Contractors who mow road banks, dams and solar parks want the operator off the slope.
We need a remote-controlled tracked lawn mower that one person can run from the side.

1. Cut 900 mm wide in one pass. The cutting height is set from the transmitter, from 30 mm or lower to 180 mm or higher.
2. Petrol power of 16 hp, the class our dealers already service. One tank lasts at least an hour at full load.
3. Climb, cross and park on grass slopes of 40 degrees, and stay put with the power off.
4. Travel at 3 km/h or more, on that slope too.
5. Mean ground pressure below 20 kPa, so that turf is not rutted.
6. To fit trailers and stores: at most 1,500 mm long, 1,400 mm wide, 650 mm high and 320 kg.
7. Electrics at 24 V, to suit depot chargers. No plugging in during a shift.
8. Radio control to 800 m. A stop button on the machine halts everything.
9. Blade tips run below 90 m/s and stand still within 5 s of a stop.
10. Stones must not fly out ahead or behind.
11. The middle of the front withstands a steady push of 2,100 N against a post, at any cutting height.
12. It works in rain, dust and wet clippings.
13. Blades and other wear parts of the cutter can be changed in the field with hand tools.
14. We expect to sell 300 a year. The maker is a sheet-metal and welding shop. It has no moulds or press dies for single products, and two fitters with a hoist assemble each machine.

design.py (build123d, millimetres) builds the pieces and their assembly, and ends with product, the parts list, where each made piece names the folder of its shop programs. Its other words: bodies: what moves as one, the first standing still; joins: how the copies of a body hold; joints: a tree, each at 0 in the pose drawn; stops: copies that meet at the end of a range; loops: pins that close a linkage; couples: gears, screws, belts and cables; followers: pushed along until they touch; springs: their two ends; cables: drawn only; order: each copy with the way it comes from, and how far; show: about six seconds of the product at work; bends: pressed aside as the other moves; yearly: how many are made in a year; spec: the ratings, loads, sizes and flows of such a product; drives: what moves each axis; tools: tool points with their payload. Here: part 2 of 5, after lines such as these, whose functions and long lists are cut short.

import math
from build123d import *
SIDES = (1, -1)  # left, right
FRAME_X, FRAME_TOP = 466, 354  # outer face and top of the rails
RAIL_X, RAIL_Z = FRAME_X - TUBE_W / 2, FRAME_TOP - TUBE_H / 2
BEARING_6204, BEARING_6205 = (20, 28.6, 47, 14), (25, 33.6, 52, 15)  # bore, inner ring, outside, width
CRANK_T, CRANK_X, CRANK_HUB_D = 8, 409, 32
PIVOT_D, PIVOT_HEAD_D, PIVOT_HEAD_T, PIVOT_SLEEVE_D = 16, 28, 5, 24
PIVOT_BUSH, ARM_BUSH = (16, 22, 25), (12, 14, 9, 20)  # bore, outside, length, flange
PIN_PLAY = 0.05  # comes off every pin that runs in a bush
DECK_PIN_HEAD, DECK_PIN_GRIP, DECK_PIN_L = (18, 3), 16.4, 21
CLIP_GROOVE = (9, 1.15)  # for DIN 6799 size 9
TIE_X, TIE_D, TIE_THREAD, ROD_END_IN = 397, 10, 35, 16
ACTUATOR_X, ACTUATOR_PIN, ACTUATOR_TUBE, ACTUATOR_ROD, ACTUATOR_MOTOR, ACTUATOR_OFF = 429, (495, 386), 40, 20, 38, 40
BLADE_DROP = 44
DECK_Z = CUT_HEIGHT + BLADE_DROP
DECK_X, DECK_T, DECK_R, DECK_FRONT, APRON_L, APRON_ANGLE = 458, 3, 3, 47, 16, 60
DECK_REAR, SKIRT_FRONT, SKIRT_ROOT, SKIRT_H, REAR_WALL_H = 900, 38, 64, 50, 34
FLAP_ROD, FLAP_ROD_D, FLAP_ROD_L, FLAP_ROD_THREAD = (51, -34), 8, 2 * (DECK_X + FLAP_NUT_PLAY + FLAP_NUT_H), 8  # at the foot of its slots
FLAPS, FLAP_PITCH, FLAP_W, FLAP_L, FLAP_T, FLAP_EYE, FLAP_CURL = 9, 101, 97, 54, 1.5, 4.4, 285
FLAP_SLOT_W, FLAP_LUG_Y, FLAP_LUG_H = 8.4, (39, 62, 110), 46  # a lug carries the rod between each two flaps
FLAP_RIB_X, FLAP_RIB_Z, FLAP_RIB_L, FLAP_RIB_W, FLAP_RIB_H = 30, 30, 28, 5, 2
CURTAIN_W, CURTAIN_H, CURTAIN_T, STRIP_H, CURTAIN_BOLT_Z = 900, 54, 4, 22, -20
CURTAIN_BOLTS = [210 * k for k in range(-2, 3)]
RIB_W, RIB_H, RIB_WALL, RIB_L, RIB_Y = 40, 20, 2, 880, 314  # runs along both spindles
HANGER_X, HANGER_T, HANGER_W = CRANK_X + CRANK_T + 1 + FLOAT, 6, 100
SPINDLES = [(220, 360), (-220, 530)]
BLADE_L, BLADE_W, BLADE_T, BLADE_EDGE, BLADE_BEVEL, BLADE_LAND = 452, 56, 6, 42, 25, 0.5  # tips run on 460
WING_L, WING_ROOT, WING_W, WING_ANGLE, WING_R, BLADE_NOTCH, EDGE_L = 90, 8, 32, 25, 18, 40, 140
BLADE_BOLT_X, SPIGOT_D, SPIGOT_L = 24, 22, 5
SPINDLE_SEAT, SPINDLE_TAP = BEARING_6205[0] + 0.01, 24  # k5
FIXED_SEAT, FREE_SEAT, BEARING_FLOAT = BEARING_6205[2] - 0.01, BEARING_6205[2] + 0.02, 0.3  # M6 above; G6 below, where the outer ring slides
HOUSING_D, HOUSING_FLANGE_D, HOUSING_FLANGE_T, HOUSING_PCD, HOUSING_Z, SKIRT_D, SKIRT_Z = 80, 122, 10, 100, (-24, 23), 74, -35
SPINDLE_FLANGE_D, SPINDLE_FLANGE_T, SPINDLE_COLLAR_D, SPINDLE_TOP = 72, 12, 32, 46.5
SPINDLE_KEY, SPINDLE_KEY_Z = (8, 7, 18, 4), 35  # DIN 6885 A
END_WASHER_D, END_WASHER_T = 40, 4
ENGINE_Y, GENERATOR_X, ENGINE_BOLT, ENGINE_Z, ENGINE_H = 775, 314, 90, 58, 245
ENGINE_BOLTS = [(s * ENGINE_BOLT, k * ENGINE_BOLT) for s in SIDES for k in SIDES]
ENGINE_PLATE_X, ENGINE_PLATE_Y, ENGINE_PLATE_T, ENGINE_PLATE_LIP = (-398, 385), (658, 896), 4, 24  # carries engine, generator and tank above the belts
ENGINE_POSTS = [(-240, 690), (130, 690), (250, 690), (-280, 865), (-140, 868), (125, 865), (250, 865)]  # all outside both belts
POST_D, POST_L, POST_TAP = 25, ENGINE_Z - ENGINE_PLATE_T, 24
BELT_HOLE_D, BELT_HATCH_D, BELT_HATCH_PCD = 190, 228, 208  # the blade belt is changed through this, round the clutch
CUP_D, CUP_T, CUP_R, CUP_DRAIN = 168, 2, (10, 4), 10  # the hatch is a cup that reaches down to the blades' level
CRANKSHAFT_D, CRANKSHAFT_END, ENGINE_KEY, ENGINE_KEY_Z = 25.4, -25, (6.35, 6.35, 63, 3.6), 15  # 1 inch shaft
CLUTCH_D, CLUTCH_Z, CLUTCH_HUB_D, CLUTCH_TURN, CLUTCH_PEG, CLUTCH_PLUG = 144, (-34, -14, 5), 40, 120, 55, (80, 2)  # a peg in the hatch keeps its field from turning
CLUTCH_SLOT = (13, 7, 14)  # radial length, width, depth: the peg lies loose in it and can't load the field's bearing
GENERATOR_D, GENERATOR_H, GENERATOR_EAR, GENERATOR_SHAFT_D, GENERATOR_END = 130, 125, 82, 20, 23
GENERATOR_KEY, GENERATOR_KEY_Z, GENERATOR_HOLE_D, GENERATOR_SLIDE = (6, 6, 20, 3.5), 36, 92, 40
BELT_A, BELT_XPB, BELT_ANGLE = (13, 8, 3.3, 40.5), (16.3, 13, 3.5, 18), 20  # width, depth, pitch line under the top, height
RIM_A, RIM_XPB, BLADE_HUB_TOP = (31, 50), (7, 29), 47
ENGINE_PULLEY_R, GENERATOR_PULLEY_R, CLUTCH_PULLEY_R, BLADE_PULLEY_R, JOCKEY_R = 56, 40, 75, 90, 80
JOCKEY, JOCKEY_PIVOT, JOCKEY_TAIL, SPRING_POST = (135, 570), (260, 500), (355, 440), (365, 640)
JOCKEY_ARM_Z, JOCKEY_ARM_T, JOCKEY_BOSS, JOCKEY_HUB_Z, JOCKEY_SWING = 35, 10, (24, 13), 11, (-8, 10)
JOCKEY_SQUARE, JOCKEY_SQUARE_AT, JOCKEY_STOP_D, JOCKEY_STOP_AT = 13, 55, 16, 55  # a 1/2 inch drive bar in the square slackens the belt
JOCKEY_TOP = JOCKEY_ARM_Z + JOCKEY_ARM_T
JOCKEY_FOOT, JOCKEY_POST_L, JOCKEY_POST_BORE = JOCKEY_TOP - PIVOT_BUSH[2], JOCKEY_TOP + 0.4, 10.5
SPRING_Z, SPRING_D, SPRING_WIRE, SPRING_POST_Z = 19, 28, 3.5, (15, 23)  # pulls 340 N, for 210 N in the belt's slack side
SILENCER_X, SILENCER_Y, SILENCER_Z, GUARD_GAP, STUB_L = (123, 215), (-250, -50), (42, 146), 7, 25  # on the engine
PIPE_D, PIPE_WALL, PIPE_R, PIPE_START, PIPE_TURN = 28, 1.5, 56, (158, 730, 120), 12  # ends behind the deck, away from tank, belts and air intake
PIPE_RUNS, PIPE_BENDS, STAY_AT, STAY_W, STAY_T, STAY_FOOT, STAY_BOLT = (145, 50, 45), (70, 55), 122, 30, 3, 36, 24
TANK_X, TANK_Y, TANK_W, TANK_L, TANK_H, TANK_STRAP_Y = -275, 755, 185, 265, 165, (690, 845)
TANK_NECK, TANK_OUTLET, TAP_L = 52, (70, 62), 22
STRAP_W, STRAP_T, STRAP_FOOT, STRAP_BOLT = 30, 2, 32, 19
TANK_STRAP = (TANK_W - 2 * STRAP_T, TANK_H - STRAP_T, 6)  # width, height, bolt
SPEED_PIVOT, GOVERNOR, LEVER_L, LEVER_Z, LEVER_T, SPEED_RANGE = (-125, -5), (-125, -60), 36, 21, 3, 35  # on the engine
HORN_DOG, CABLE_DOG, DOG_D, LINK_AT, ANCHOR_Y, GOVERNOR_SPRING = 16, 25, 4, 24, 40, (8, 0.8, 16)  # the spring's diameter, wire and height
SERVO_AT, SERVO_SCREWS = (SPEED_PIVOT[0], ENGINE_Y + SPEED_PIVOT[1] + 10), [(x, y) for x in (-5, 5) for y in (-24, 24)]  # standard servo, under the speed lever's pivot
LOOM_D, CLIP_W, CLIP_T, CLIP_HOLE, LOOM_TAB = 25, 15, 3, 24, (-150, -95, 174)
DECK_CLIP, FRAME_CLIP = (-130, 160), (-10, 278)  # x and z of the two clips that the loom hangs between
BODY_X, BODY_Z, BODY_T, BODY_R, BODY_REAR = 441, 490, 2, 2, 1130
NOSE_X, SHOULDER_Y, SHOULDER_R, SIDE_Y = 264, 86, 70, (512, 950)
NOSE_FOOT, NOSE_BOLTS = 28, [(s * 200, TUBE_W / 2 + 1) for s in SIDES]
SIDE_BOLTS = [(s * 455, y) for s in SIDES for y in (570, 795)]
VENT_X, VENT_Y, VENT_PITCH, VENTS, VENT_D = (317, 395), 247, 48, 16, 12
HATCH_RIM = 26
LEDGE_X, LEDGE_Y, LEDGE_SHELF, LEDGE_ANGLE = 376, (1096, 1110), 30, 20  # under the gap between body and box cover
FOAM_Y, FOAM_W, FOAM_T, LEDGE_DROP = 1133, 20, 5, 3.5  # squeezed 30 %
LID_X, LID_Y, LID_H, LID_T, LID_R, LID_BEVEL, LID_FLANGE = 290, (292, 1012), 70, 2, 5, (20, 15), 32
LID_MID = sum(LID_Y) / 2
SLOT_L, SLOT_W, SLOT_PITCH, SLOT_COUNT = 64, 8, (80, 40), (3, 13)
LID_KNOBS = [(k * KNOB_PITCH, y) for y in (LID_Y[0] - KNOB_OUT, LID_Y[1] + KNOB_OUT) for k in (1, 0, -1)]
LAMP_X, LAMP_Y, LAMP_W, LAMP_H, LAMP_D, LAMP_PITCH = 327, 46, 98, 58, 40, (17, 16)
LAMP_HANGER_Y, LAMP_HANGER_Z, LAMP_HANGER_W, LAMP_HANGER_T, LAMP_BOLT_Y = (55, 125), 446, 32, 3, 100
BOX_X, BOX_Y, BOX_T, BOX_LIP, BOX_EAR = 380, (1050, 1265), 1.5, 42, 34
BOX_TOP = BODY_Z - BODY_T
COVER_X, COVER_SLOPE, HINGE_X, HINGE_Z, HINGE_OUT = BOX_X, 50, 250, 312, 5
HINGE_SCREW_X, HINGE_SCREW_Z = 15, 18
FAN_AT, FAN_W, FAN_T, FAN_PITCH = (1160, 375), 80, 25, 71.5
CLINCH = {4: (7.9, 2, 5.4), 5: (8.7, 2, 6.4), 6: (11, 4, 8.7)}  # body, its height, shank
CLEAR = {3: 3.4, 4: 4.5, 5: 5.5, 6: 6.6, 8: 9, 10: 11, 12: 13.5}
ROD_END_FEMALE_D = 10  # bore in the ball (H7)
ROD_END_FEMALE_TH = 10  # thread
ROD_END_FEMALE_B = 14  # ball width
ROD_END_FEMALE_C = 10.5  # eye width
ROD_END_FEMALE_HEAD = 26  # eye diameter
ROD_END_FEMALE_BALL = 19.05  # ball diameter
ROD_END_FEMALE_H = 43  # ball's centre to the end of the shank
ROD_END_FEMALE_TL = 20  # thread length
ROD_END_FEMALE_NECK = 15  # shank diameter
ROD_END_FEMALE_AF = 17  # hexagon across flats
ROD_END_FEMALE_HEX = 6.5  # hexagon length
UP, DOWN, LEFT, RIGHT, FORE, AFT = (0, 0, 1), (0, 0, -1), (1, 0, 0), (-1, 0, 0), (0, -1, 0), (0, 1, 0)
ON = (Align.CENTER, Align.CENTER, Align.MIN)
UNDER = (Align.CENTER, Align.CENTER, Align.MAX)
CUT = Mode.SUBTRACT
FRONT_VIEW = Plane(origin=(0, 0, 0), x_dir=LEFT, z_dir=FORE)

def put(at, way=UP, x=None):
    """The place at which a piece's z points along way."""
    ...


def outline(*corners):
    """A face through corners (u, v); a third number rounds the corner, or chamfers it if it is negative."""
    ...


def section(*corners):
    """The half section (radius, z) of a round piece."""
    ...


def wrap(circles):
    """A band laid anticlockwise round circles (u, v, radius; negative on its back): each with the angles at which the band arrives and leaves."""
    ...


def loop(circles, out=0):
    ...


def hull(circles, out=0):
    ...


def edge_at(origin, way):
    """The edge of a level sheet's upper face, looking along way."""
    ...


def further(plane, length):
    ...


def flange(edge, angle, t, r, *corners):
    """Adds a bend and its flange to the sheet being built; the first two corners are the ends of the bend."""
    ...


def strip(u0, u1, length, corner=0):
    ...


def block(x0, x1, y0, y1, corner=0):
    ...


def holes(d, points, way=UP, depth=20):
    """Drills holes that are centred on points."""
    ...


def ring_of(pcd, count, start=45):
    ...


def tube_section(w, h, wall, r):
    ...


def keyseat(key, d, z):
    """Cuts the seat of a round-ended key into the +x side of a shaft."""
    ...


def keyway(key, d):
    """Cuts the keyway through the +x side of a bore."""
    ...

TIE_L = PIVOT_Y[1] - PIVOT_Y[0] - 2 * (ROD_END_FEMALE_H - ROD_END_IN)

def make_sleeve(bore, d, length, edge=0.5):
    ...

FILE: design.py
def make_deck_pin():
    r, groove, wall = (ARM_BUSH[0] - PIN_PLAY) / 2, CLIP_GROOVE[0] / 2, DECK_PIN_GRIP + CLIP_GROOVE[1]
    with BuildPart() as pin:
        revolve(section((0, -DECK_PIN_HEAD[1]), (DECK_PIN_HEAD[0] / 2, -DECK_PIN_HEAD[1], -0.5), (DECK_PIN_HEAD[0] / 2, 0), (r, 0), (r, DECK_PIN_GRIP), (groove, DECK_PIN_GRIP),
                        (groove, wall), (r, wall), (r, DECK_PIN_L, -0.8), (0, DECK_PIN_L)), Axis.Z)
    return pin.part


def make_rod(d, length):
    with BuildPart() as rod:
        Cylinder(d / 2, length)
        chamfer(rod.edges().filter_by(GeomType.CIRCLE), 0.5)
    return rod.part


def make_tie_rod():
    return make_rod(TIE_D, TIE_L)  # M10 at both ends


def make_rod_end_female_body():
    with BuildPart() as body:
        with Locations(Location((0, 0, 0), (90, 0, 0))):
            Cylinder(ROD_END_FEMALE_HEAD / 2, ROD_END_FEMALE_C)
        fillet(body.edges().filter_by(GeomType.CIRCLE), ROD_END_FEMALE_C * 0.15)
        with Locations((0, 0, -ROD_END_FEMALE_H)):
            Cylinder(ROD_END_FEMALE_NECK / 2, ROD_END_FEMALE_H - ROD_END_FEMALE_BALL / 4 - ROD_END_FEMALE_HEAD / 4, align=(Align.CENTER, Align.CENTER, Align.MIN))
        with BuildSketch(Plane.XY.offset(-ROD_END_FEMALE_H)):
            RegularPolygon(ROD_END_FEMALE_AF / 2, 6, major_radius=False)
        extrude(amount=ROD_END_FEMALE_HEX)
        with Locations((0, 0, -ROD_END_FEMALE_H)):
            Cylinder(ROD_END_FEMALE_TH / 2, ROD_END_FEMALE_TL, align=(Align.CENTER, Align.CENTER, Align.MIN), mode=Mode.SUBTRACT)  # tapped
        with Locations(Location((0, ROD_END_FEMALE_C / 2, 0), (90, 0, 0)), Location((0, -ROD_END_FEMALE_C / 2, 0), (90, 0, 0))):
            Cylinder(ROD_END_FEMALE_BALL * 0.35 + ROD_END_FEMALE_HEAD * 0.15, ROD_END_FEMALE_C * 0.1, mode=Mode.SUBTRACT)  # the race lies a little below the eye's faces
        Sphere(ROD_END_FEMALE_BALL / 2 + 0.03, mode=Mode.SUBTRACT)
    return body.part


def make_rod_end_female_ball():
    with BuildPart() as ball:
        Sphere(ROD_END_FEMALE_BALL / 2)
        Box(ROD_END_FEMALE_BALL, ROD_END_FEMALE_B, ROD_END_FEMALE_BALL, mode=Mode.INTERSECT)
        with Locations(Location((0, 0, 0), (90, 0, 0))):
            Cylinder(ROD_END_FEMALE_D / 2, ROD_END_FEMALE_B, mode=Mode.SUBTRACT)
    return ball.part


def make_actuator_housing():
    half = ACTUATOR_TUBE / 2
    with BuildPart() as housing:
        extrude(Plane.YZ * outline((-11, -11, 11), (11, -11, 11), (11, 22), (-11, 22)), 9.75, both=True)  # rear eye
        holes(10.2, [(0, 0, 0)], LEFT, 30)
        extrude(Plane.XY.offset(20) * block(-ACTUATOR_OFF - half - 1, half + 1, -half - 1, half + 1, 7), 40)  # gear case
        extrude(Plane.XY.offset(60) * block(-half, half, -half, half, -4), 106)
        extrude(Plane.XY.offset(166) * block(-half - 1, half + 1, -half - 1, half + 1, 4), 6)  # end cap with the wiper
        holes(ACTUATOR_ROD + 0.2, [(0, 0, 124)], UP, 200)
        holes(4, [(u, v, 172) for u, v in ring_of(42, 4)], UP, 3)
    return housing.part


def make_actuator_motor():
    with BuildPart() as motor:
        with Locations((-ACTUATOR_OFF, 0, 60)):
            Cylinder(ACTUATOR_MOTOR / 2, 78, align=ON)
        fillet(motor.edges().sort_by(Axis.Z)[-1], 4)
    return motor.part


def make_actuator_rod():
    with BuildPart() as rod:
        revolve(section((0, -163), (ACTUATOR_ROD / 2, -163), (ACTUATOR_ROD / 2, 12, -1.5), (0, 12)), Axis.Z)
        extrude(Plane.XY.offset(-170) * block(-9.75, 9.75, -20, 20), 200, mode=Mode.INTERSECT)
        holes(10.2, [(0, 0, 0)], LEFT, 30)
    return rod.part


# Deck: MIG-welded, then powder-coated

TANK_BOLTS = [(TANK_X + s * (TANK_W / 2 - STRAP_T + STRAP_BOLT), y) for y in TANK_STRAP_Y for s in SIDES]
HOUSING_BOLTS = [(x + u, y + v) for x, y in SPINDLES for u, v in ring_of(HOUSING_PCD, 4)]
HATCH_BOLTS = ring_of(BELT_HATCH_PCD, 3, 90)
PEG_AT = ring_of(2 * CLUTCH_PEG, 2, CLUTCH_TURN)[1]
CUP_FLOOR = CUP_T - BLADE_DROP
PIPE = Pos(PIPE_START) * Rot(0, 0, PIPE_TURN)
STAY = PIPE * Pos(PIPE_D / 2, STAY_AT, ENGINE_Z - PIPE_START[2])
STAY_HOLE = tuple((STAY * Pos(STAY_BOLT, 0, 0)).position)[:2]
TAIL_L, TAIL_TURN = math.dist(JOCKEY_PIVOT, JOCKEY_TAIL), math.degrees(math.atan2(JOCKEY_TAIL[1] - JOCKEY_PIVOT[1], JOCKEY_TAIL[0] - JOCKEY_PIVOT[0]))
TAIL_TAPER = math.degrees(math.asin((JOCKEY_BOSS[0] - JOCKEY_BOSS[1]) / TAIL_L))


def flap_slot():
    """The slot in which the flap rod rises, seen from the side; the deck's top closes it."""
    half, foot = FLAP_SLOT_W / 2, FLAP_ROD[1] - FLAP_ROD_D / 2
    return outline((FLAP_ROD[0] - half, -DECK_T), (FLAP_ROD[0] - half, foot, half), (FLAP_ROD[0] + half, foot, half), (FLAP_ROD[0] + half, -DECK_T))


def make_deck():
    back = DECK_T + DECK_R
    half, rear = DECK_X - back, DECK_REAR - back
    with BuildPart() as deck:
        extrude(block(-half, half, DECK_FRONT, rear), -DECK_T)
        for s in SIDES:
            root, end, nose = -s * SKIRT_ROOT, -s * (rear - 1), -s * SKIRT_FRONT
            flange(edge_at((s * half, 0, 0), (s, 0, 0)), -90, DECK_T, DECK_R, (root, 0), (end, 0), (end, SKIRT_H - back, 12), (nose, SKIRT_H - back, 12), (nose, 3, 3), (root, 3))
        extrude(Plane.YZ * flap_slot(), DECK_X, both=True, mode=CUT)
        flange(edge_at((0, DECK_FRONT, 0), FORE), -APRON_ANGLE, DECK_T, DECK_R, *strip(1 - half, half - 1, APRON_L, 2))
        flange(edge_at((0, rear, 0), AFT), -90, DECK_T, DECK_R, *strip(1 - half, half - 1, REAR_WALL_H - back, 2))
        holes(CLINCH[6][2], [(x, DECK_REAR, CURTAIN_BOLT_Z) for x in CURTAIN_BOLTS], AFT)
        holes(HOUSING_D + 0.4, [(x, y, 0) for x, y in SPINDLES])
        holes(CLEAR[8], [(x, y, 0) for x, y in HOUSING_BOLTS])
        holes(BELT_HOLE_D, [(0, ENGINE_Y, 0)])
        holes(CLEAR[10], [(x, y, 0) for x, y in ENGINE_POSTS + [JOCKEY_PIVOT, SPRING_POST]])
        holes(CLINCH[6][2], [(u, ENGINE_Y + v, 0) for u, v in HATCH_BOLTS])
    return deck.part


def make_belt_hatch():
    """Keeps grass off the clutch."""
    r, brim, t = CUP_D / 2, BELT_HATCH_D / 2, CUP_T
    with BuildPart() as hatch:
        revolve(section((CUP_DRAIN / 2, CUP_FLOOR), (r, CUP_FLOOR, CUP_R[0]), (r, -DECK_T, CUP_R[1] + t), (brim, -DECK_T), (brim, -DECK_T - t),
                        (r + t, -DECK_T - t, CUP_R[1]), (r + t, CUP_FLOOR - t, CUP_R[0] + t), (CUP_DRAIN / 2, CUP_FLOOR - t)), Axis.Z)
        holes(CLEAR[6], [(u, v, 0) for u, v in HATCH_BOLTS])
        holes(6, [(*PEG_AT, CUP_FLOOR)])
    return hatch.part


def make_deck_rib():
    with BuildPart() as rib:
        extrude(Plane.YZ * tube_section(RIB_W, RIB_H, RIB_WALL, 2 * RIB_WALL), RIB_L / 2, both=True)
    return rib.part


def make_deck_hanger():
    height, half = RAIL_Z - DECK_Z, HANGER_W / 2
    with BuildPart() as hanger:
        with BuildSketch():
            add(hull([(0, 0, 15), (10 - half, -height, 10), (half - 10, -height, 10)]))
            add(block(-HANGER_W, HANGER_W, -2 * height, -height), mode=CUT)
        extrude(amount=HANGER_T)
        holes(ARM_BUSH[0] + 0.25, [(0, 0, 0)])
    return hanger.part


def make_flap():
    """Drawn ribbed side down; the eye curls round the rod, which lies along x."""
    top, rise = -FLAP_EYE, FLAP_RIB_H
    ribs = [(s * FLAP_RIB_X, -FLAP_RIB_Z) for s in SIDES]
    with BuildPart() as flap:
        extrude(Plane.XY.offset(top) * block(-FLAP_W / 2, FLAP_W / 2, -FLAP_L, 0), -FLAP_T)
        revolve(section((-FLAP_W / 2, top), (FLAP_W / 2, top), (FLAP_W / 2, top - FLAP_T), (-FLAP_W / 2, top - FLAP_T)), Axis.X, FLAP_CURL)
        for face, mode in ((top - FLAP_T, Mode.ADD), (top, CUT)):  # two embossed ribs
            for x, y in ribs:
                loft([Plane.XY.offset(face - z) * block(x - FLAP_RIB_W / 2 - grow, x + FLAP_RIB_W / 2 + grow, y - FLAP_RIB_L / 2 - grow, y + FLAP_RIB_L / 2 + grow, 2 + grow)
                      for z, grow in ((0, rise), (rise, 0))], ruled=True, mode=mode)
    return flap.part


def make_flap_lug():
    front, heel, rear = FLAP_LUG_Y
    with BuildPart() as lug:
        extrude(outline((front, -16), (front, -FLAP_LUG_H, 8), (heel, -FLAP_LUG_H, 8), (rear, -DECK_T), (FLAP_ROD[0], -DECK_T), (FLAP_ROD[0], -2 * DECK_T), (front + 5, -2 * DECK_T - 1)), DECK_T)
        extrude(flap_slot(), DECK_T, mode=CUT)
    return lug.part


def make_flap_rod():
    return make_rod(FLAP_ROD_D, FLAP_ROD_L)  # M8 at both ends


def make_curtain():
    with BuildPart() as curtain:
        extrude(block(-CURTAIN_W / 2, CURTAIN_W / 2, STRIP_H / 2 - CURTAIN_H, STRIP_H / 2, 5), CURTAIN_T)
        holes(CLEAR[6], [(x, 0, 0) for x in CURTAIN_BOLTS])
    return curtain.part


def make_curtain_strip():
    with BuildPart() as clamp:
        extrude(block(-CURTAIN_W / 2, CURTAIN_W / 2, -STRIP_H / 2, STRIP_H / 2, 5), DECK_T)
        holes(CLEAR[6], [(x, 0, 0) for x in CURTAIN_BOLTS])
    return clamp.part


def make_spindle_housing():
    r, fixed, free, land, width = HOUSING_D / 2, FIXED_SEAT / 2, FREE_SEAT / 2, BEARING_6205[2] / 2 - 3, BEARING_6205[3]
    low, high = HOUSING_Z
    with BuildPart() as housing:
        revolve(section((SKIRT_D / 2, SKIRT_Z, -0.5), (r, SKIRT_Z, -1), (r, 0), (HOUSING_FLANGE_D / 2, 0, -0.5), (HOUSING_FLANGE_D / 2, HOUSING_FLANGE_T, -0.5), (r - 8, HOUSING_FLANGE_T),
                        (r - 8, high, -1), (fixed, high, -0.5), (fixed, high - width), (land, high - width), (land, low + width + BEARING_FLOAT), (free, low + width + BEARING_FLOAT),
                        (free, low, -0.5), (SKIRT_D / 2, low)), Axis.Z)
        holes(8, [(u, v, 0) for u, v in ring_of(HOUSING_PCD, 4)], UP, 3 * HOUSING_FLANGE_T)  # tapped M8
    return housing.part


BLADE_TOP = BLADE_T - BLADE_DROP


def make_spindle():
    r, top = SPINDLE_SEAT / 2, BLADE_TOP + SPINDLE_FLANGE_T
    with BuildPart() as spindle:
        revolve(section((0, BLADE_TOP - SPIGOT_L), (SPIGOT_D / 2, BLADE_TOP - SPIGOT_L, -1), (SPIGOT_D / 2, BLADE_TOP), (SPINDLE_FLANGE_D / 2, BLADE_TOP, -0.5), (SPINDLE_FLANGE_D / 2, top, -0.5),
                        (SPINDLE_COLLAR_D / 2, top), (SPINDLE_COLLAR_D / 2, HOUSING_Z[0]), (r, HOUSING_Z[0]), (r, SPINDLE_TOP, -1), (0, SPINDLE_TOP)), Axis.Z)
        keyseat(SPINDLE_KEY, BEARING_6205[0], SPINDLE_KEY_Z)
        holes(10, [(0, 0, SPINDLE_TOP)], UP, 2 * SPINDLE_TAP)  # tapped M10
        holes(10, [(s * BLADE_BOLT_X, 0, BLADE_TOP) for s in SIDES], UP, 2 * SPINDLE_FLANGE_T + 2)  # tapped M10
    return spindle.part


def make_spindle_spacer():
    return make_sleeve(BEARING_6205[0] + 0.5, SPINDLE_COLLAR_D, HOUSING_Z[1] - HOUSING_Z[0] - 2 * BEARING_6205[3])


def make_blade():
    """Turns clockwise, seen from above."""
    tip, side, wing = BLADE_L / 2, BLADE_W / 2, BLADE_L / 2 - WING_L
    half = [(tip - EDGE_L, -side, 4), (tip - EDGE_L, -BLADE_EDGE), (tip, -BLADE_EDGE), (tip, WING_ROOT), (wing, WING_ROOT), (wing, WING_ROOT - 4, 4),
            (wing - 14, WING_ROOT - 4, 12), (wing - BLADE_NOTCH, side, 20)]
    run = (BLADE_T - BLADE_LAND) / math.tan(math.radians(BLADE_BEVEL))
    with BuildPart() as blade:
        extrude(outline(*[(s * c[0], s * c[1], *c[2:]) for s in SIDES for c in half]), BLADE_T)
        for s in SIDES:
            flange(edge_at((0, s * WING_ROOT, BLADE_T), (0, s, 0)), WING_ANGLE, BLADE_T, WING_R, *strip(wing, tip, WING_W, 5))
            extrude(Plane.YZ * outline((-s * BLADE_EDGE, BLADE_LAND), (-s * (BLADE_EDGE - run), BLADE_T), (-s * BLADE_EDGE, BLADE_T)), tip, dir=(s, 0, 0), mode=CUT)  # ground edge
        holes(SPIGOT_D + 0.3, [(0, 0, 0)])
        holes(CLEAR[10], [(s * BLADE_BOLT_X, 0, 0) for s in SIDES])
    return blade.part


def make_engine_plate():
    t, (right, left) = ENGINE_PLATE_T, ENGINE_PLATE_X
    front, rear, lip, tab = ENGINE_PLATE_Y[0] + 2 * t, ENGINE_PLATE_Y[1] - 2 * t, ENGINE_PLATE_LIP - 2 * t, LOOM_TAB[2] - ENGINE_Z - t
    with BuildPart() as plate:
        with BuildSketch():
            add(block(right, left, front, rear))
            with Locations((0, ENGINE_Y)):
                Circle(35, mode=CUT)
            with Locations((GENERATOR_X, ENGINE_Y)):  # the generator slides to tighten its belt
                Circle(GENERATOR_HOLE_D / 2, mode=CUT)
                with GridLocations(0, 2 * GENERATOR_EAR, 1, 2):
                    SlotCenterToCenter(GENERATOR_SLIDE, CLEAR[8], mode=CUT)
            with Locations(SERVO_AT):
                Rectangle(20.5, 41, mode=CUT)
        extrude(amount=t)
        flange(edge_at((0, front, t), FORE), -90, t, t, *strip(-left, -right, lip, 5))
        flange(edge_at((0, rear, t), AFT), 90, t, t, (right, 0), (left, 0), (left, lip, 5), (LOOM_TAB[1], lip, 10), (LOOM_TAB[1], tab, 5), (LOOM_TAB[0], tab, 5), (LOOM_TAB[0], lip, 10), (right, lip, 5))
        holes(CLEAR[10], [(x, ENGINE_Y + y, 0) for x, y in ENGINE_BOLTS])
        holes(CLINCH[6][2], [(x, y, 0) for x, y in TANK_BOLTS + [STAY_HOLE]])
        holes(6, [(DECK_CLIP[0] + CLIP_HOLE, ENGINE_PLATE_Y[1], DECK_CLIP[1] - POST_L)], AFT)
        holes(3, [(SERVO_AT[0] + x, SERVO_AT[1] + y, 0) for x, y in SERVO_SCREWS])  # tapped M3
    return plate.part


def make_engine_post():
    with BuildPart() as post:
        Cylinder(POST_D / 2, POST_L, align=ON)
        holes(10, [(0, 0, 0)], UP, 2 * POST_TAP)  # tapped M10
    return post.part


def make_jockey_stop():
    """Catches the arm if the belt breaks or is taken off."""
    with BuildPart() as stop:
        Cylinder(JOCKEY_STOP_D / 2, JOCKEY_TOP, align=ON)
    return stop.part


def make_jockey_post():
    r, foot, bore = (PIVOT_D - PIN_PLAY) / 2, END_WASHER_D / 2, JOCKEY_POST_BORE / 2
    with BuildPart() as post:
        revolve(section((bore, 0), (foot, 0, -0.5), (foot, JOCKEY_FOOT, -0.5), (r, JOCKEY_FOOT), (r, JOCKEY_POST_L, -0.5), (bore, JOCKEY_POST_L)), Axis.Z)
    return post.part


def make_jockey_arm():
    pulley, tail = [(x - JOCKEY_PIVOT[0], y - JOCKEY_PIVOT[1]) for x, y in (JOCKEY, JOCKEY_TAIL)]
    with BuildPart() as arm:
        with BuildSketch():
            for end in (pulley, tail):
                add(hull([(0, 0, JOCKEY_BOSS[0]), (*end, JOCKEY_BOSS[1])]))
            with Locations(Rot(0, 0, TAIL_TURN) * Pos(JOCKEY_SQUARE_AT, 0)):
                RectangleRounded(JOCKEY_SQUARE, JOCKEY_SQUARE, 1, mode=CUT)
        extrude(amount=JOCKEY_ARM_T)
        holes(CRANK_HUB_D + 0.3, [(0, 0, 0)], UP, 3 * JOCKEY_ARM_T)
        holes(CLEAR[10], [(*pulley, 0)], UP, 3 * JOCKEY_ARM_T)
        holes(10, [(*tail, 0)], UP, 3 * JOCKEY_ARM_T)  # tapped M10
    return arm.part


def make_tail_pipe():
    """Starts along y, on the silencer's stub."""
    down, back = [PIPE_R * math.tan(math.radians(angle) / 2) for angle in PIPE_BENDS]
    corners = [Vector()]
    for length, dip in ((PIPE_RUNS[0] + down, 0), (down + PIPE_RUNS[1] + back, PIPE_BENDS[0]), (back + PIPE_RUNS[2], PIPE_BENDS[0] - PIPE_BENDS[1])):
        corners.append(corners[-1] + Vector(AFT).rotate(Axis.X, -dip) * length)
    with BuildPart() as pipe:
        with BuildLine():
            FilletPolyline(*corners, radius=PIPE_R)
        with BuildSketch(FRONT_VIEW):
            Circle(PIPE_D / 2)
            Circle(PIPE_D / 2 - PIPE_WALL, mode=CUT)
        sweep()
    return pipe.part


def make_pipe_stay():
    t, half = STAY_T, STAY_W / 2
    with BuildPart() as stay:
        extrude(outline((2 * t, -half), (STAY_FOOT, -half, 5), (STAY_FOOT, half, 5), (2 * t, half)), t)
        flange(edge_at((2 * t, 0, t), RIGHT), 90, t, t, *strip(-half, half, PIPE_START[2] - ENGINE_Z, 3))
        holes(CLEAR[6], [(STAY_BOLT, 0, 0)])
    return stay.part


def make_strap(width, height, bolt):
    """A hat-shaped strap over something of that width and height."""
    back = 2 * STRAP_T
    with BuildPart() as strap:
        extrude(Plane.XY.offset(height) * block(STRAP_T - width / 2, width / 2 - STRAP_T, -STRAP_W / 2, STRAP_W / 2), STRAP_T)
        for s in SIDES:
            leg = flange(edge_at((s * (width / 2 - STRAP_T), 0, height + STRAP_T), (s, 0, 0)), -90, STRAP_T, STRAP_T, *strip(-STRAP_W / 2, STRAP_W / 2, height - STRAP_T - back))
            flange(further(leg, height - STRAP_T - back), 90, STRAP_T, STRAP_T, *strip(-STRAP_W / 2, STRAP_W / 2, STRAP_FOOT - back))
        holes(CLEAR[bolt], [(s * (width / 2 + STRAP_BOLT), 0, 0) for s in SIDES])
    return strap.part


def make_tank_strap():
    return make_strap(*TANK_STRAP)


OUTLET_AT = (TANK_OUTLET[0], -TANK_L / 2, TANK_OUTLET[1])


def make_tank():
    with BuildPart() as tank:
        Box(TANK_W, TANK_L, TANK_H, align=ON)
        fillet(tank.edges(), 16)
        for y in TANK_STRAP_Y:  # grooves for the straps
            with BuildSketch(FRONT_VIEW.offset(TANK_Y - y)):
                add(block(-TANK_W, TANK_W, -1, 2 * TANK_H))
                add(block(STRAP_T - TANK_W / 2, TANK_W / 2 - STRAP_T, -20, TANK_H - STRAP_T, 14), mode=CUT)
            extrude(amount=STRAP_W / 2 + 0.2, both=True, mode=CUT)
        with Locations((TANK_NECK, 0, TANK_H)):
            Cylinder(24, 16, align=ON)  # filler neck
        with Locations(put(OUTLET_AT, FORE)):
            Cylinder(4, 14, align=ON)  # outlet of the pick-up
        extrude(Plane.XY.offset(5) * block(6 - TANK_W / 2, TANK_W / 2 - 6, 5 - TANK_L / 2, TANK_L / 2 - 5, 18), TANK_H - 16, mode=CUT)
        holes(40, [(TANK_NECK, 0, TANK_H)], UP, 40)
        holes(5, [OUTLET_AT], FORE, 30)
    return tank.part


def make_fuel_tap():
    """Sits on the tank's outlet, along z; the hose leaves toward +x."""
    with BuildPart() as tap:
        Cylinder(7, TAP_L + 7, align=ON)
        with Locations(put((0, 0, TAP_L), LEFT)):
            Cylinder(4, 20, align=ON)
        with Locations(put((0, 0, TAP_L), AFT)):
            Cylinder(4, 11, align=ON)
        with Locations((0, 14, TAP_L)):
            Box(24, 8, 4)  # handle
        holes(8, [(0, 0, 0)], UP, 28)
        holes(5, [(0, 0, 0)], UP, 2 * TAP_L + 5)
        holes(5, [(10, 0, TAP_L)], LEFT, 22)
    return tap.part


def make_tank_cap():
    with BuildPart() as cap:
        revolve(section((0, 0), (24, 0), (24, -12), (30, -12), (30, 8, 4), (0, 8)), Axis.Z)
        with PolarLocations(32, 12):
            Cylinder(4, 30, mode=CUT)
    return cap.part


# Engine, bought; the origin lies where the crankshaft leaves its mounting face

CABLE_LEVER_Z, CONTROL_Z, DOG_OFF, STARTER_AT = LEVER_Z + LEVER_T + 0.3, LEVER_Z + 2 * LEVER_T + 0.5, 4 + DOG_D / 2, (-140, 0)


def make_engine_block():
    with BuildPart() as engine:
        extrude(block(-110, 110, -110, 110, 20), 26)  # sump
        with Locations((0, 0, 26)):
            Cylinder(112, 124, align=ON)  # crankcase
        with Locations(put((0, -100, 90), FORE)):
            Cylinder(50, 140, align=ON)  # cylinder
        with Locations(*[(0, -130 - 11 * k, 90) for k in range(10)]):
            Box(132, 3, 116)  # fins
        extrude(FRONT_VIEW.offset(236) * block(-58, 58, 38, 142, 14), 36)  # head and valve cover
        extrude(Plane.XY.offset(45) * block(-132, -48, -205, -150, 8), 55)  # carburettor and fuel pump
        with Locations((*GOVERNOR, 1)):
            Box(40, 18, 10, align=ON)  # governor shaft's boss
            with Locations((-HORN_DOG, DOG_OFF)):
                Cylinder(DOG_D / 2, LEVER_Z + LEVER_T - 1, align=ON)  # full-throttle stop
        holes(6.1, [(*GOVERNOR, 11)], UP, 12)
        anchor = (SPEED_PIVOT[0] - CABLE_DOG, ANCHOR_Y)
        extrude(Plane.XY.offset(CONTROL_Z) * hull([(*SPEED_PIVOT, 8), (-100, SPEED_PIVOT[1], 8), (*anchor, 5)]), LEVER_T)  # control plate
        with Locations((*anchor, LEVER_Z)):
            Cylinder(5, CONTROL_Z - LEVER_Z, align=ON)  # holds the Bowden cable's sheath
        holes(2, [(*anchor, CABLE_LEVER_Z + LEVER_T / 2)], AFT, 12)
        with Locations((*SPEED_PIVOT, LEVER_Z - 0.1)):
            Cylinder(3, CONTROL_Z - LEVER_Z + 1, align=ON)  # rivet that carries speed lever and cable lever
            Cylinder(5, 2, align=UNDER)
        with Locations(put((48, -205, 90), LEFT)):
            Cylinder(15, 75, align=ON)  # exhaust pipe
        with Locations((*STARTER_AT, 45)):
            Cylinder(34, 105, align=ON)  # starter
        with Locations((-88, 88, 26)):
            Cylinder(13, 110, align=ON)  # oil filler
        holes(32.2, [(0, 0, 0)], UP, 400)
        holes(150, [(0, 0, 80)], UP, 90)
        holes(10, [(x, y, 0) for x, y in ENGINE_BOLTS], UP, 46)
    return engine.part


def make_engine_cowl():
    plan = [(0, 0, 160), (0, -180, 78)]
    with BuildPart() as cowl:
        extrude(Plane.XY.offset(150) * hull(plan), 76)
        fillet(cowl.faces().sort_by(Axis.Z)[-1].edges(), 32)
        revolve(section((0, 220), (108, 220), (100, ENGINE_H, 8), (0, ENGINE_H)), Axis.Z)  # air intake
        extrude(Plane.XY.offset(100) * block(-172, -90, -235, -105, 16), 100)  # air filter
        holes(212, [(0, 0, 150)], UP, 120)
        holes(170, [(0, 0, 200)], UP, 2 * (ENGINE_H - 203))
        with Locations((0, 0, ENGINE_H)), PolarLocations(56, 18):
            Box(50, 7, 10, mode=CUT)  # screen
    return cowl.part


def make_silencer():
    with BuildPart() as silencer:
        extrude(FRONT_VIEW.offset(-SILENCER_Y[1]) * block(*SILENCER_X, *SILENCER_Z, 30), SILENCER_Y[1] - SILENCER_Y[0])
        with Locations(Pos(0, -ENGINE_Y, -ENGINE_Z) * PIPE * put((0, -10, 0), AFT)):  # stub with a spark screen
            Cylinder(PIPE_D / 2 - PIPE_WALL - 0.1, STUB_L + 10, align=ON)
            Cylinder(PIPE_D / 2 - 2 * PIPE_WALL, STUB_L + 10, align=ON, mode=CUT)
    return silencer.part


def make_silencer_guard():
    """Shields belt and jockey below, and hands at the side."""
    side, foot, top, middle = SILENCER_X[1] + GUARD_GAP, SILENCER_Z[0] - GUARD_GAP, SILENCER_Z[1] - 15, (sum(SILENCER_Y) / 2, sum(SILENCER_Z) / 2)
    with BuildPart() as guard:
        extrude(FRONT_VIEW.offset(-SILENCER_Y[1]) * outline((SILENCER_X[0], foot), (side, foot, 30 + GUARD_GAP), (side, top), (side + 1, top), (side + 1, foot - 1, 31 + GUARD_GAP), (SILENCER_X[0], foot - 1)),
                SILENCER_Y[1] - SILENCER_Y[0])
        with BuildSketch(Plane.YZ.offset(side)):
            with Locations(middle), GridLocations(16, 0, 8, 1):
                SlotOverall(40, 6, rotation=90)
        extrude(amount=1, mode=CUT)
        with Locations(*[put((side, middle[0] + k * 80, middle[1]), RIGHT) for k in SIDES]):
            Cylinder(7, GUARD_GAP, align=ON)
    return guard.part


def make_spring_lever(hub):
    """Points along -x; the governor spring hooks on a pin under its tip."""
    with BuildPart() as lever:
        with BuildSketch(Plane.XY.offset(LEVER_Z)):
            Circle(6.5)
            add(hull([(0, 0, DOG_OFF - DOG_D / 2), (-LEVER_L, 0, DOG_OFF - DOG_D / 2)]))
        extrude(amount=LEVER_T)
        with Locations((-LEVER_L, 0, GOVERNOR_SPRING[2] - 1)):
            Cylinder(1.5, LEVER_Z - GOVERNOR_SPRING[2] + 1, align=ON)
            Cylinder(2.5, 1, align=UNDER)
        if hub:
            holes(6.1, [(0, 0, LEVER_Z)])
        else:
            with Locations((0, 0, 5)):
                Cylinder(3, LEVER_Z - 5, align=ON)  # governor shaft
    return lever.part


def make_governor_lever():
    return make_spring_lever(False)


def make_speed_lever():
    return make_spring_lever(True)


def make_cable_lever():
    with BuildPart() as lever:
        extrude(Plane.XY.offset(CABLE_LEVER_Z) * hull([(0, 0, 6.5), (-CABLE_DOG, -DOG_OFF, 3.5)]), LEVER_T)
        with Locations((-CABLE_DOG, -DOG_OFF, LEVER_Z)):
            Cylinder(DOG_D / 2, CABLE_LEVER_Z - LEVER_Z, align=ON)
        holes(6.1, [(0, 0, CABLE_LEVER_Z)])
    return lever.part


def make_crankshaft():
    end, shoulder = CRANKSHAFT_END - ENGINE_Z, RIM_A[1] - ENGINE_Z
    with BuildPart() as crank:
        revolve(section((0, end), (CRANKSHAFT_D / 2, end, -1), (CRANKSHAFT_D / 2, shoulder), (16, shoulder), (16, 35.2), (62, 35.2), (62, 60), (16, 60), (16, 100), (62, 100), (62, 124.8),
                        (16, 124.8), (16, 156), (102, 156), (102, 200), (0, 200)), Axis.Z)  # with webs and flywheel
        keyseat(ENGINE_KEY, CRANKSHAFT_D, ENGINE_KEY_Z - ENGINE_Z)
        holes(10, [(0, 0, end)], UP, 50)
    return crank.part


def make_generator_case():
    r = GENERATOR_D / 2
    with BuildPart() as case:
        revolve(section((0, 0), (r, 0), (r, GENERATOR_H, 10), (0, GENERATOR_H)), Axis.Z)
        extrude(block(-13, 13, -GENERATOR_EAR - 13, GENERATOR_EAR + 13, 12), 10)
        with Locations((0, 0, GENERATOR_H / 2)), PolarLocations(r, 20, 9):
            Box(8, 8, 70, mode=CUT)
        revolve(section((0, 0), (13.05, 0), (13.05, 18), (41, 18), (41, 100), (0, 100)), Axis.Z, mode=CUT)
        holes(CLEAR[8], [(0, s * GENERATOR_EAR, 0) for s in SIDES], UP, 30)
    return case.part


def make_generator_rotor():
    end, shoulder = GENERATOR_END - ENGINE_Z, RIM_A[1] - ENGINE_Z
    with BuildPart() as rotor:
        revolve(section((0, end), (GENERATOR_SHAFT_D / 2, end, -1), (GENERATOR_SHAFT_D / 2, shoulder), (13, shoulder), (13, 18.2), (40.5, 18.2), (40.5, 99.8), (0, 99.8)), Axis.Z)
        keyseat(GENERATOR_KEY, GENERATOR_SHAFT_D, GENERATOR_KEY_Z - ENGINE_Z)
        holes(10, [(0, 0, end)], UP, 50)
    return rotor.part


def vee(belt, r, deeper=0):
    """Corners of a V-belt's section on a pulley of pitch radius r, from below."""
    width, depth, pitch, z = belt
    top, foot = r + pitch, width / 2 - (depth + deeper) * math.tan(math.radians(BELT_ANGLE))
    return [(top, z - width / 2), (top - depth - deeper, z - foot), (top - depth - deeper, z + foot), (top, z + width / 2)]


def make_pulley(bore, key, *outside):
    with BuildPart() as pulley:
        revolve(section((bore / 2, outside[0][1], -0.5), *outside, (bore / 2, outside[-1][1], -0.5)), Axis.Z)
        if key:
            keyway(key, bore)
    return pulley.part

def groove(belt, r, rim_z):
    """A pulley's rim, from below."""
    corners = vee(belt, r, 3)
    return [(corners[0][0], rim_z[0]), *corners, (corners[0][0], rim_z[1])]


def make_engine_pulley():
    return make_pulley(CRANKSHAFT_D, ENGINE_KEY, *groove(BELT_A, ENGINE_PULLEY_R, RIM_A))


def make_generator_pulley():
    return make_pulley(GENERATOR_SHAFT_D, GENERATOR_KEY, (19, GENERATOR_END - 1), (19, RIM_A[0]), *groove(BELT_A, GENERATOR_PULLEY_R, RIM_A))


def make_blade_pulley():
    """Dished, so that its rim hangs round the housing, level with the clutch."""
    web, inside = HOUSING_Z[1] + 2, BLADE_PULLEY_R - 18
    return make_pulley(BEARING_6205[0], SPINDLE_KEY, (16.5, HOUSING_Z[1]), (16.5, web), (inside - 2, web), (inside, RIM_XPB[0]), *groove(BELT_XPB, BLADE_PULLEY_R, (RIM_XPB[0], web + 5)),
                       (24, web + 5), (22, BLADE_HUB_TOP))


def make_clutch_rotor():
    hub, r, back = CLUTCH_HUB_D / 2, CLUTCH_D / 2 - 4, CLUTCH_Z[1] + 0.3
    return make_pulley(CRANKSHAFT_D, ENGINE_KEY, (hub + 3, CRANKSHAFT_END - 1), (hub + 3, CRANKSHAFT_END + 2), (hub, CRANKSHAFT_END + 2), (hub, back), (r, back), (r, 0), (hub, 0), (hub, RIM_A[0]))


def make_clutch_pulley():
    """Drawn engaged, its armature on the rotor; without current, springs pull that back onto the brake."""
    r, (low, high) = CLUTCH_D / 2 - 4, RIM_XPB
    return make_pulley(CLUTCH_HUB_D + 0.1, None, (r, 0), (r, CLUTCH_Z[2]), (30, CLUTCH_Z[2]), (30, low), *groove(BELT_XPB, CLUTCH_PULLEY_R, RIM_XPB), (58, high), (58, low + 4), (30, low + 4), (30, high))


def make_clutch_field():
    r, hub, (low, face, top) = CLUTCH_D / 2, CLUTCH_HUB_D / 2 + 0.05, CLUTCH_Z
    with BuildPart() as field:
        revolve(section((hub + 4, low), (r, low, -2), (r, top), (r - 3.5, top), (r - 3.5, face), (hub, face), (hub, CRANKSHAFT_END + 2.05), (hub + 4, CRANKSHAFT_END + 2.05)), Axis.Z)  # coil and brake ring, on a bearing on the rotor's hub
        with Locations((CLUTCH_PLUG[0], 0, CLUTCH_PLUG[1])):
            Box(10, 16, 8, align=(Align.MAX, Align.CENTER, Align.CENTER))  # socket
        with BuildSketch(Plane.XY.offset(low)):
            with Locations((-CLUTCH_PEG, 0)):
                SlotOverall(*CLUTCH_SLOT[:2])
        extrude(amount=CLUTCH_SLOT[2], mode=CUT)
    return field.part


def make_jockey_pulley():
    """Runs on the belt's back."""
    r, middle, half = JOCKEY_R, BELT_XPB[3], (RIM_XPB[1] - RIM_XPB[0]) / 2
    face = [(23, 6), (23, 1.5), (r - 3, 1.5), (r - 3, half), (r + 5, half), (r + 5, half - 1), (r, half - 2.5)]
    return make_pulley(28.1, None, *[(u, middle - v) for u, v in face], *[(u, middle + v) for u, v in reversed(face)])


def make_jockey_hub():
    low, high = BELT_XPB[3] - 6.1, BELT_XPB[3] + 6.1
    return make_pulley(10.2, None, (16, JOCKEY_HUB_Z), (16, low), (14, low), (14, high), (16, high), (16, high + 3), (11, high + 3), (11, JOCKEY_ARM_Z))


def make_belt(belt, wheels):
    circle, angle, _ = wrap(wheels)[0]
    with BuildPart() as band:
        sweep(Pos(circle[0], circle[1]) * Rot(0, 0, math.degrees(angle)) * section(*vee(belt, circle[2])), loop(wheels))
    return band.part


SPRING_L = math.dist(JOCKEY_TAIL, SPRING_POST)
SPRING_WAY = ((SPRING_POST[0] - JOCKEY_TAIL[0]) / SPRING_L, (SPRING_POST[1] - JOCKEY_TAIL[1]) / SPRING_L, 0)


def make_tension_spring(d, wire, length, post):
    """Hooked over a post at each end; its close coils are drawn as a tube."""
    r, bore = d / 2, d / 2 - wire
    hook = bore - post / 2
    coil = hook + bore + wire / 3
    with BuildPart() as spring:
        revolve(section((bore, coil), (r, coil), (r, length - coil), (bore, length - coil)), Axis.Z)
        with Locations(put((0, 0, hook), LEFT), put((0, 0, length - hook), LEFT)):
            Torus(r - wire / 2, wire / 2)
        with Locations((0, 0, coil + 0.6 * wire), (0, 0, length - coil - 0.6 * wire)):
            Box(1.2 * wire, d - wire, 0.8 * wire)  # the wire crosses over to its hook
    return spring.part


def make_jockey_spring():
    return make_tension_spring(SPRING_D, SPRING_WIRE, SPRING_L, 10)


def make_governor_spring():
    return make_tension_spring(*GOVERNOR_SPRING[:2], SPEED_PIVOT[1] - GOVERNOR[1], 3)


def make_servo():
    with BuildPart() as servo:
        extrude(Plane.XY.offset(-16) * block(-10, 10, -20, 20, 2), 27)
        extrude(block(-10, 10, -27.5, 27.5, 2), 2.5)
        holes(CLEAR[3], [(x, y, 0) for x, y in SERVO_SCREWS])
        holes(6.1, [(0, -10, 11)], UP, 12)
    return servo.part


def make_servo_horn():
    with BuildPart() as horn:
        revolve(section((0, 5), (3, 5), (3, 14), (0, 14)), Axis.Z)
        extrude(Plane.XY.offset(14) * hull([(0, 0, 6), (-HORN_DOG, -DOG_OFF, 3.5)]), LEVER_T)
        with Locations((-HORN_DOG, -DOG_OFF, 14)):
            Cylinder(DOG_D / 2, LEVER_Z + LEVER_T - 14, align=ON)  # pushes the speed lever
    return horn.part


# Body and lid

def make_body():
    back = BODY_T + BODY_R
    wall = BODY_Z - FRAME_TOP - 2 * back
    with BuildPart() as body:
        with BuildSketch():
            add(outline((NOSE_X, back), (BODY_X, SHOULDER_Y, SHOULDER_R), (BODY_X, BODY_REAR), (-BODY_X, BODY_REAR), (-BODY_X, SHOULDER_Y, SHOULDER_R), (-NOSE_X, back)))
            add(block(HATCH_RIM - LID_X, LID_X - HATCH_RIM, LID_Y[0] + HATCH_RIM, LID_Y[1] - HATCH_RIM, 20), mode=CUT)
            with Locations(*[(s * x, VENT_Y + k * VENT_PITCH) for s in SIDES for x in VENT_X for k in range(VENTS)]):
                Circle(VENT_D / 2, mode=CUT)
            with Locations(*LID_KNOBS):
                Circle(CLINCH[6][2] / 2, mode=CUT)
        extrude(amount=-BODY_T)
        nose = flange(edge_at((0, back, 0), FORE), -90, BODY_T, BODY_R, *strip(-NOSE_X, NOSE_X, wall))
        flange(further(nose, wall), -90, BODY_T, BODY_R, *strip(-NOSE_X, NOSE_X, NOSE_FOOT - back, 5))
        for s in SIDES:
            ends = [-s * y for y in SIDE_Y]
            side = flange(edge_at((s * BODY_X, 0, 0), (s, 0, 0)), -90, BODY_T, BODY_R, *strip(*ends, wall))
            flange(further(side, wall), 90, BODY_T, BODY_R, *strip(*ends, FRAME_X - BODY_X - back - BODY_R, 8))
        holes(CLINCH[6][2], [(x, y, FRAME_TOP - BODY_Z) for x, y in NOSE_BOLTS])
        holes(CLEAR[6], [(x, y, FRAME_TOP - BODY_Z) for x, y in SIDE_BOLTS])
    return body.part


def make_rain_ledge():
    t, angle = BOX_T, math.radians(LEDGE_ANGLE)
    ramp = (LEDGE_DROP - 3 * t * (1 - math.cos(angle))) / math.sin(angle)
    with BuildPart() as ledge:
        extrude(block(-LEDGE_X, LEDGE_X, *LEDGE_Y), -t)
        slope = flange(edge_at((0, LEDGE_Y[1], 0), AFT), -LEDGE_ANGLE, t, t, *strip(-LEDGE_X, LEDGE_X, ramp))
        flange(further(slope, ramp), LEDGE_ANGLE, t, t, *strip(-LEDGE_X, LEDGE_X, LEDGE_SHELF, 3))
    return ledge.part


def make_foam_tape():
    with BuildPart() as tape:
        Box(2 * LEDGE_X, FOAM_W, FOAM_T, align=ON)
    return tape.part


def make_lid():
    t, gap, relief, bevel = LID_T, 0.5, 2, math.atan2(LID_BEVEL[1], LID_BEVEL[0])
    upper, lower = (LID_R + t) * math.tan(bevel / 2), (LID_R + t) * math.tan(math.pi / 4 - bevel / 2)
    slope = math.hypot(*LID_BEVEL) - upper - lower
    flat_x, flat_y = LID_X - LID_BEVEL[0] - upper, LID_Y[1] - LID_MID - LID_BEVEL[0] - upper
    spread = LID_R * math.sin(bevel) + slope * math.cos(bevel)
    with BuildPart() as lid:
        with BuildSketch(Plane.XY.offset(LID_H)):
            Rectangle(2 * flat_x, 2 * flat_y)
            with GridLocations(*SLOT_PITCH, *SLOT_COUNT):
                SlotOverall(SLOT_L, SLOT_W, mode=CUT)
        extrude(amount=-t)
        for way, out, half in ((FORE, flat_y, flat_x), (AFT, flat_y, flat_x), (LEFT, flat_x, flat_y), (RIGHT, flat_x, flat_y)):
            root, short, long, footed = half - relief, half - gap + relief * math.cos(bevel), half + spread - gap, way in (FORE, AFT)
            height = LID_H - LID_BEVEL[1] - lower - 2 * t * footed
            face = flange(edge_at((way[0] * out, way[1] * out, LID_H), way), -math.degrees(bevel), t, LID_R, (-root, 0), (root, 0), (short, relief), (long, slope), (-long, slope), (-short, relief))
            wide = LID_X if footed else LID_Y[1] - LID_MID - t - gap  # the end walls lap over the side walls
            wall = flange(further(face, slope), math.degrees(bevel) - 90, t, LID_R, (-long, 0), (long, 0), (wide, relief), (wide, height), (-wide, height), (-wide, relief))
            if footed:
                flange(further(wall, height), 90, t, t, *strip(-wide, wide, LID_FLANGE - t, 14))
        holes(CLEAR[6] + 1, [(x, y - LID_MID, 0) for x, y in LID_KNOBS])
    return lid.part


def make_lamp_hanger():
    t, half = LAMP_HANGER_T, LAMP_HANGER_W / 2
    with BuildPart() as hanger:
        extrude(block(-half, half, LAMP_HANGER_Y[0] + 2 * t, LAMP_HANGER_Y[1] - 2 * t), t)
        for y, way in zip(LAMP_HANGER_Y, (FORE, AFT)):
            flange(edge_at((0, y - way[1] * 2 * t, t), way), 90, t, t, *strip(-half, half, BOX_TOP - LAMP_HANGER_Z - 2 * t))
        holes(CLEAR[6], [(0, LAMP_BOLT_Y, 0)])
    return hanger.part


def make_lamp_housing():
    """Shines along z; its lug lies on top, at +y."""
    w, h, bolt = LAMP_W / 2, LAMP_H / 2, LAMP_Y - LAMP_BOLT_Y
    with BuildPart() as lamp:
        extrude(block(-w, w, -h, h, 9), -LAMP_D)
        extrude(block(4 - w, w - 4, 3.5 - h, h - 3.5, 6), -10, mode=CUT)
        with Locations((0, 0, -LAMP_D)), GridLocations(9, 0, 9, 1):
            Box(5, LAMP_H, 28, mode=CUT)  # cooling fins
        extrude(Plane.XY.offset(-20) * block(-12, 12, h - 3, h + 3), bolt + 10)
        holes(CLEAR[6], [(0, h, bolt)], AFT)
    return lamp.part


def make_lamp_reflector():
    with BuildPart() as reflector:
        extrude(Plane.XY.offset(-10) * block(4 - LAMP_W / 2, LAMP_W / 2 - 4, 3.5 - LAMP_H / 2, LAMP_H / 2 - 3.5, 6), 8)
        with Locations((0, 0, -8)), GridLocations(*LAMP_PITCH, 5, 3):
            Cone(3, 7.6, 6, align=ON, mode=CUT)
    return reflector.part


def make_lamp_lens():
    with BuildPart() as lens:
        extrude(block(4 - LAMP_W / 2, LAMP_W / 2 - 4, 3.5 - LAMP_H / 2, LAMP_H / 2 - 3.5, 6), -2)
    return lens.part


# Electrical box

HINGE_SCREWS = [s * HINGE_X + k * HINGE_SCREW_X for s in SIDES for k in SIDES]
FAN_SCREWS = [(FAN_AT[0] + u * FAN_PITCH / 2, FAN_AT[1] + v * FAN_PITCH / 2) for u in SIDES for v in SIDES]
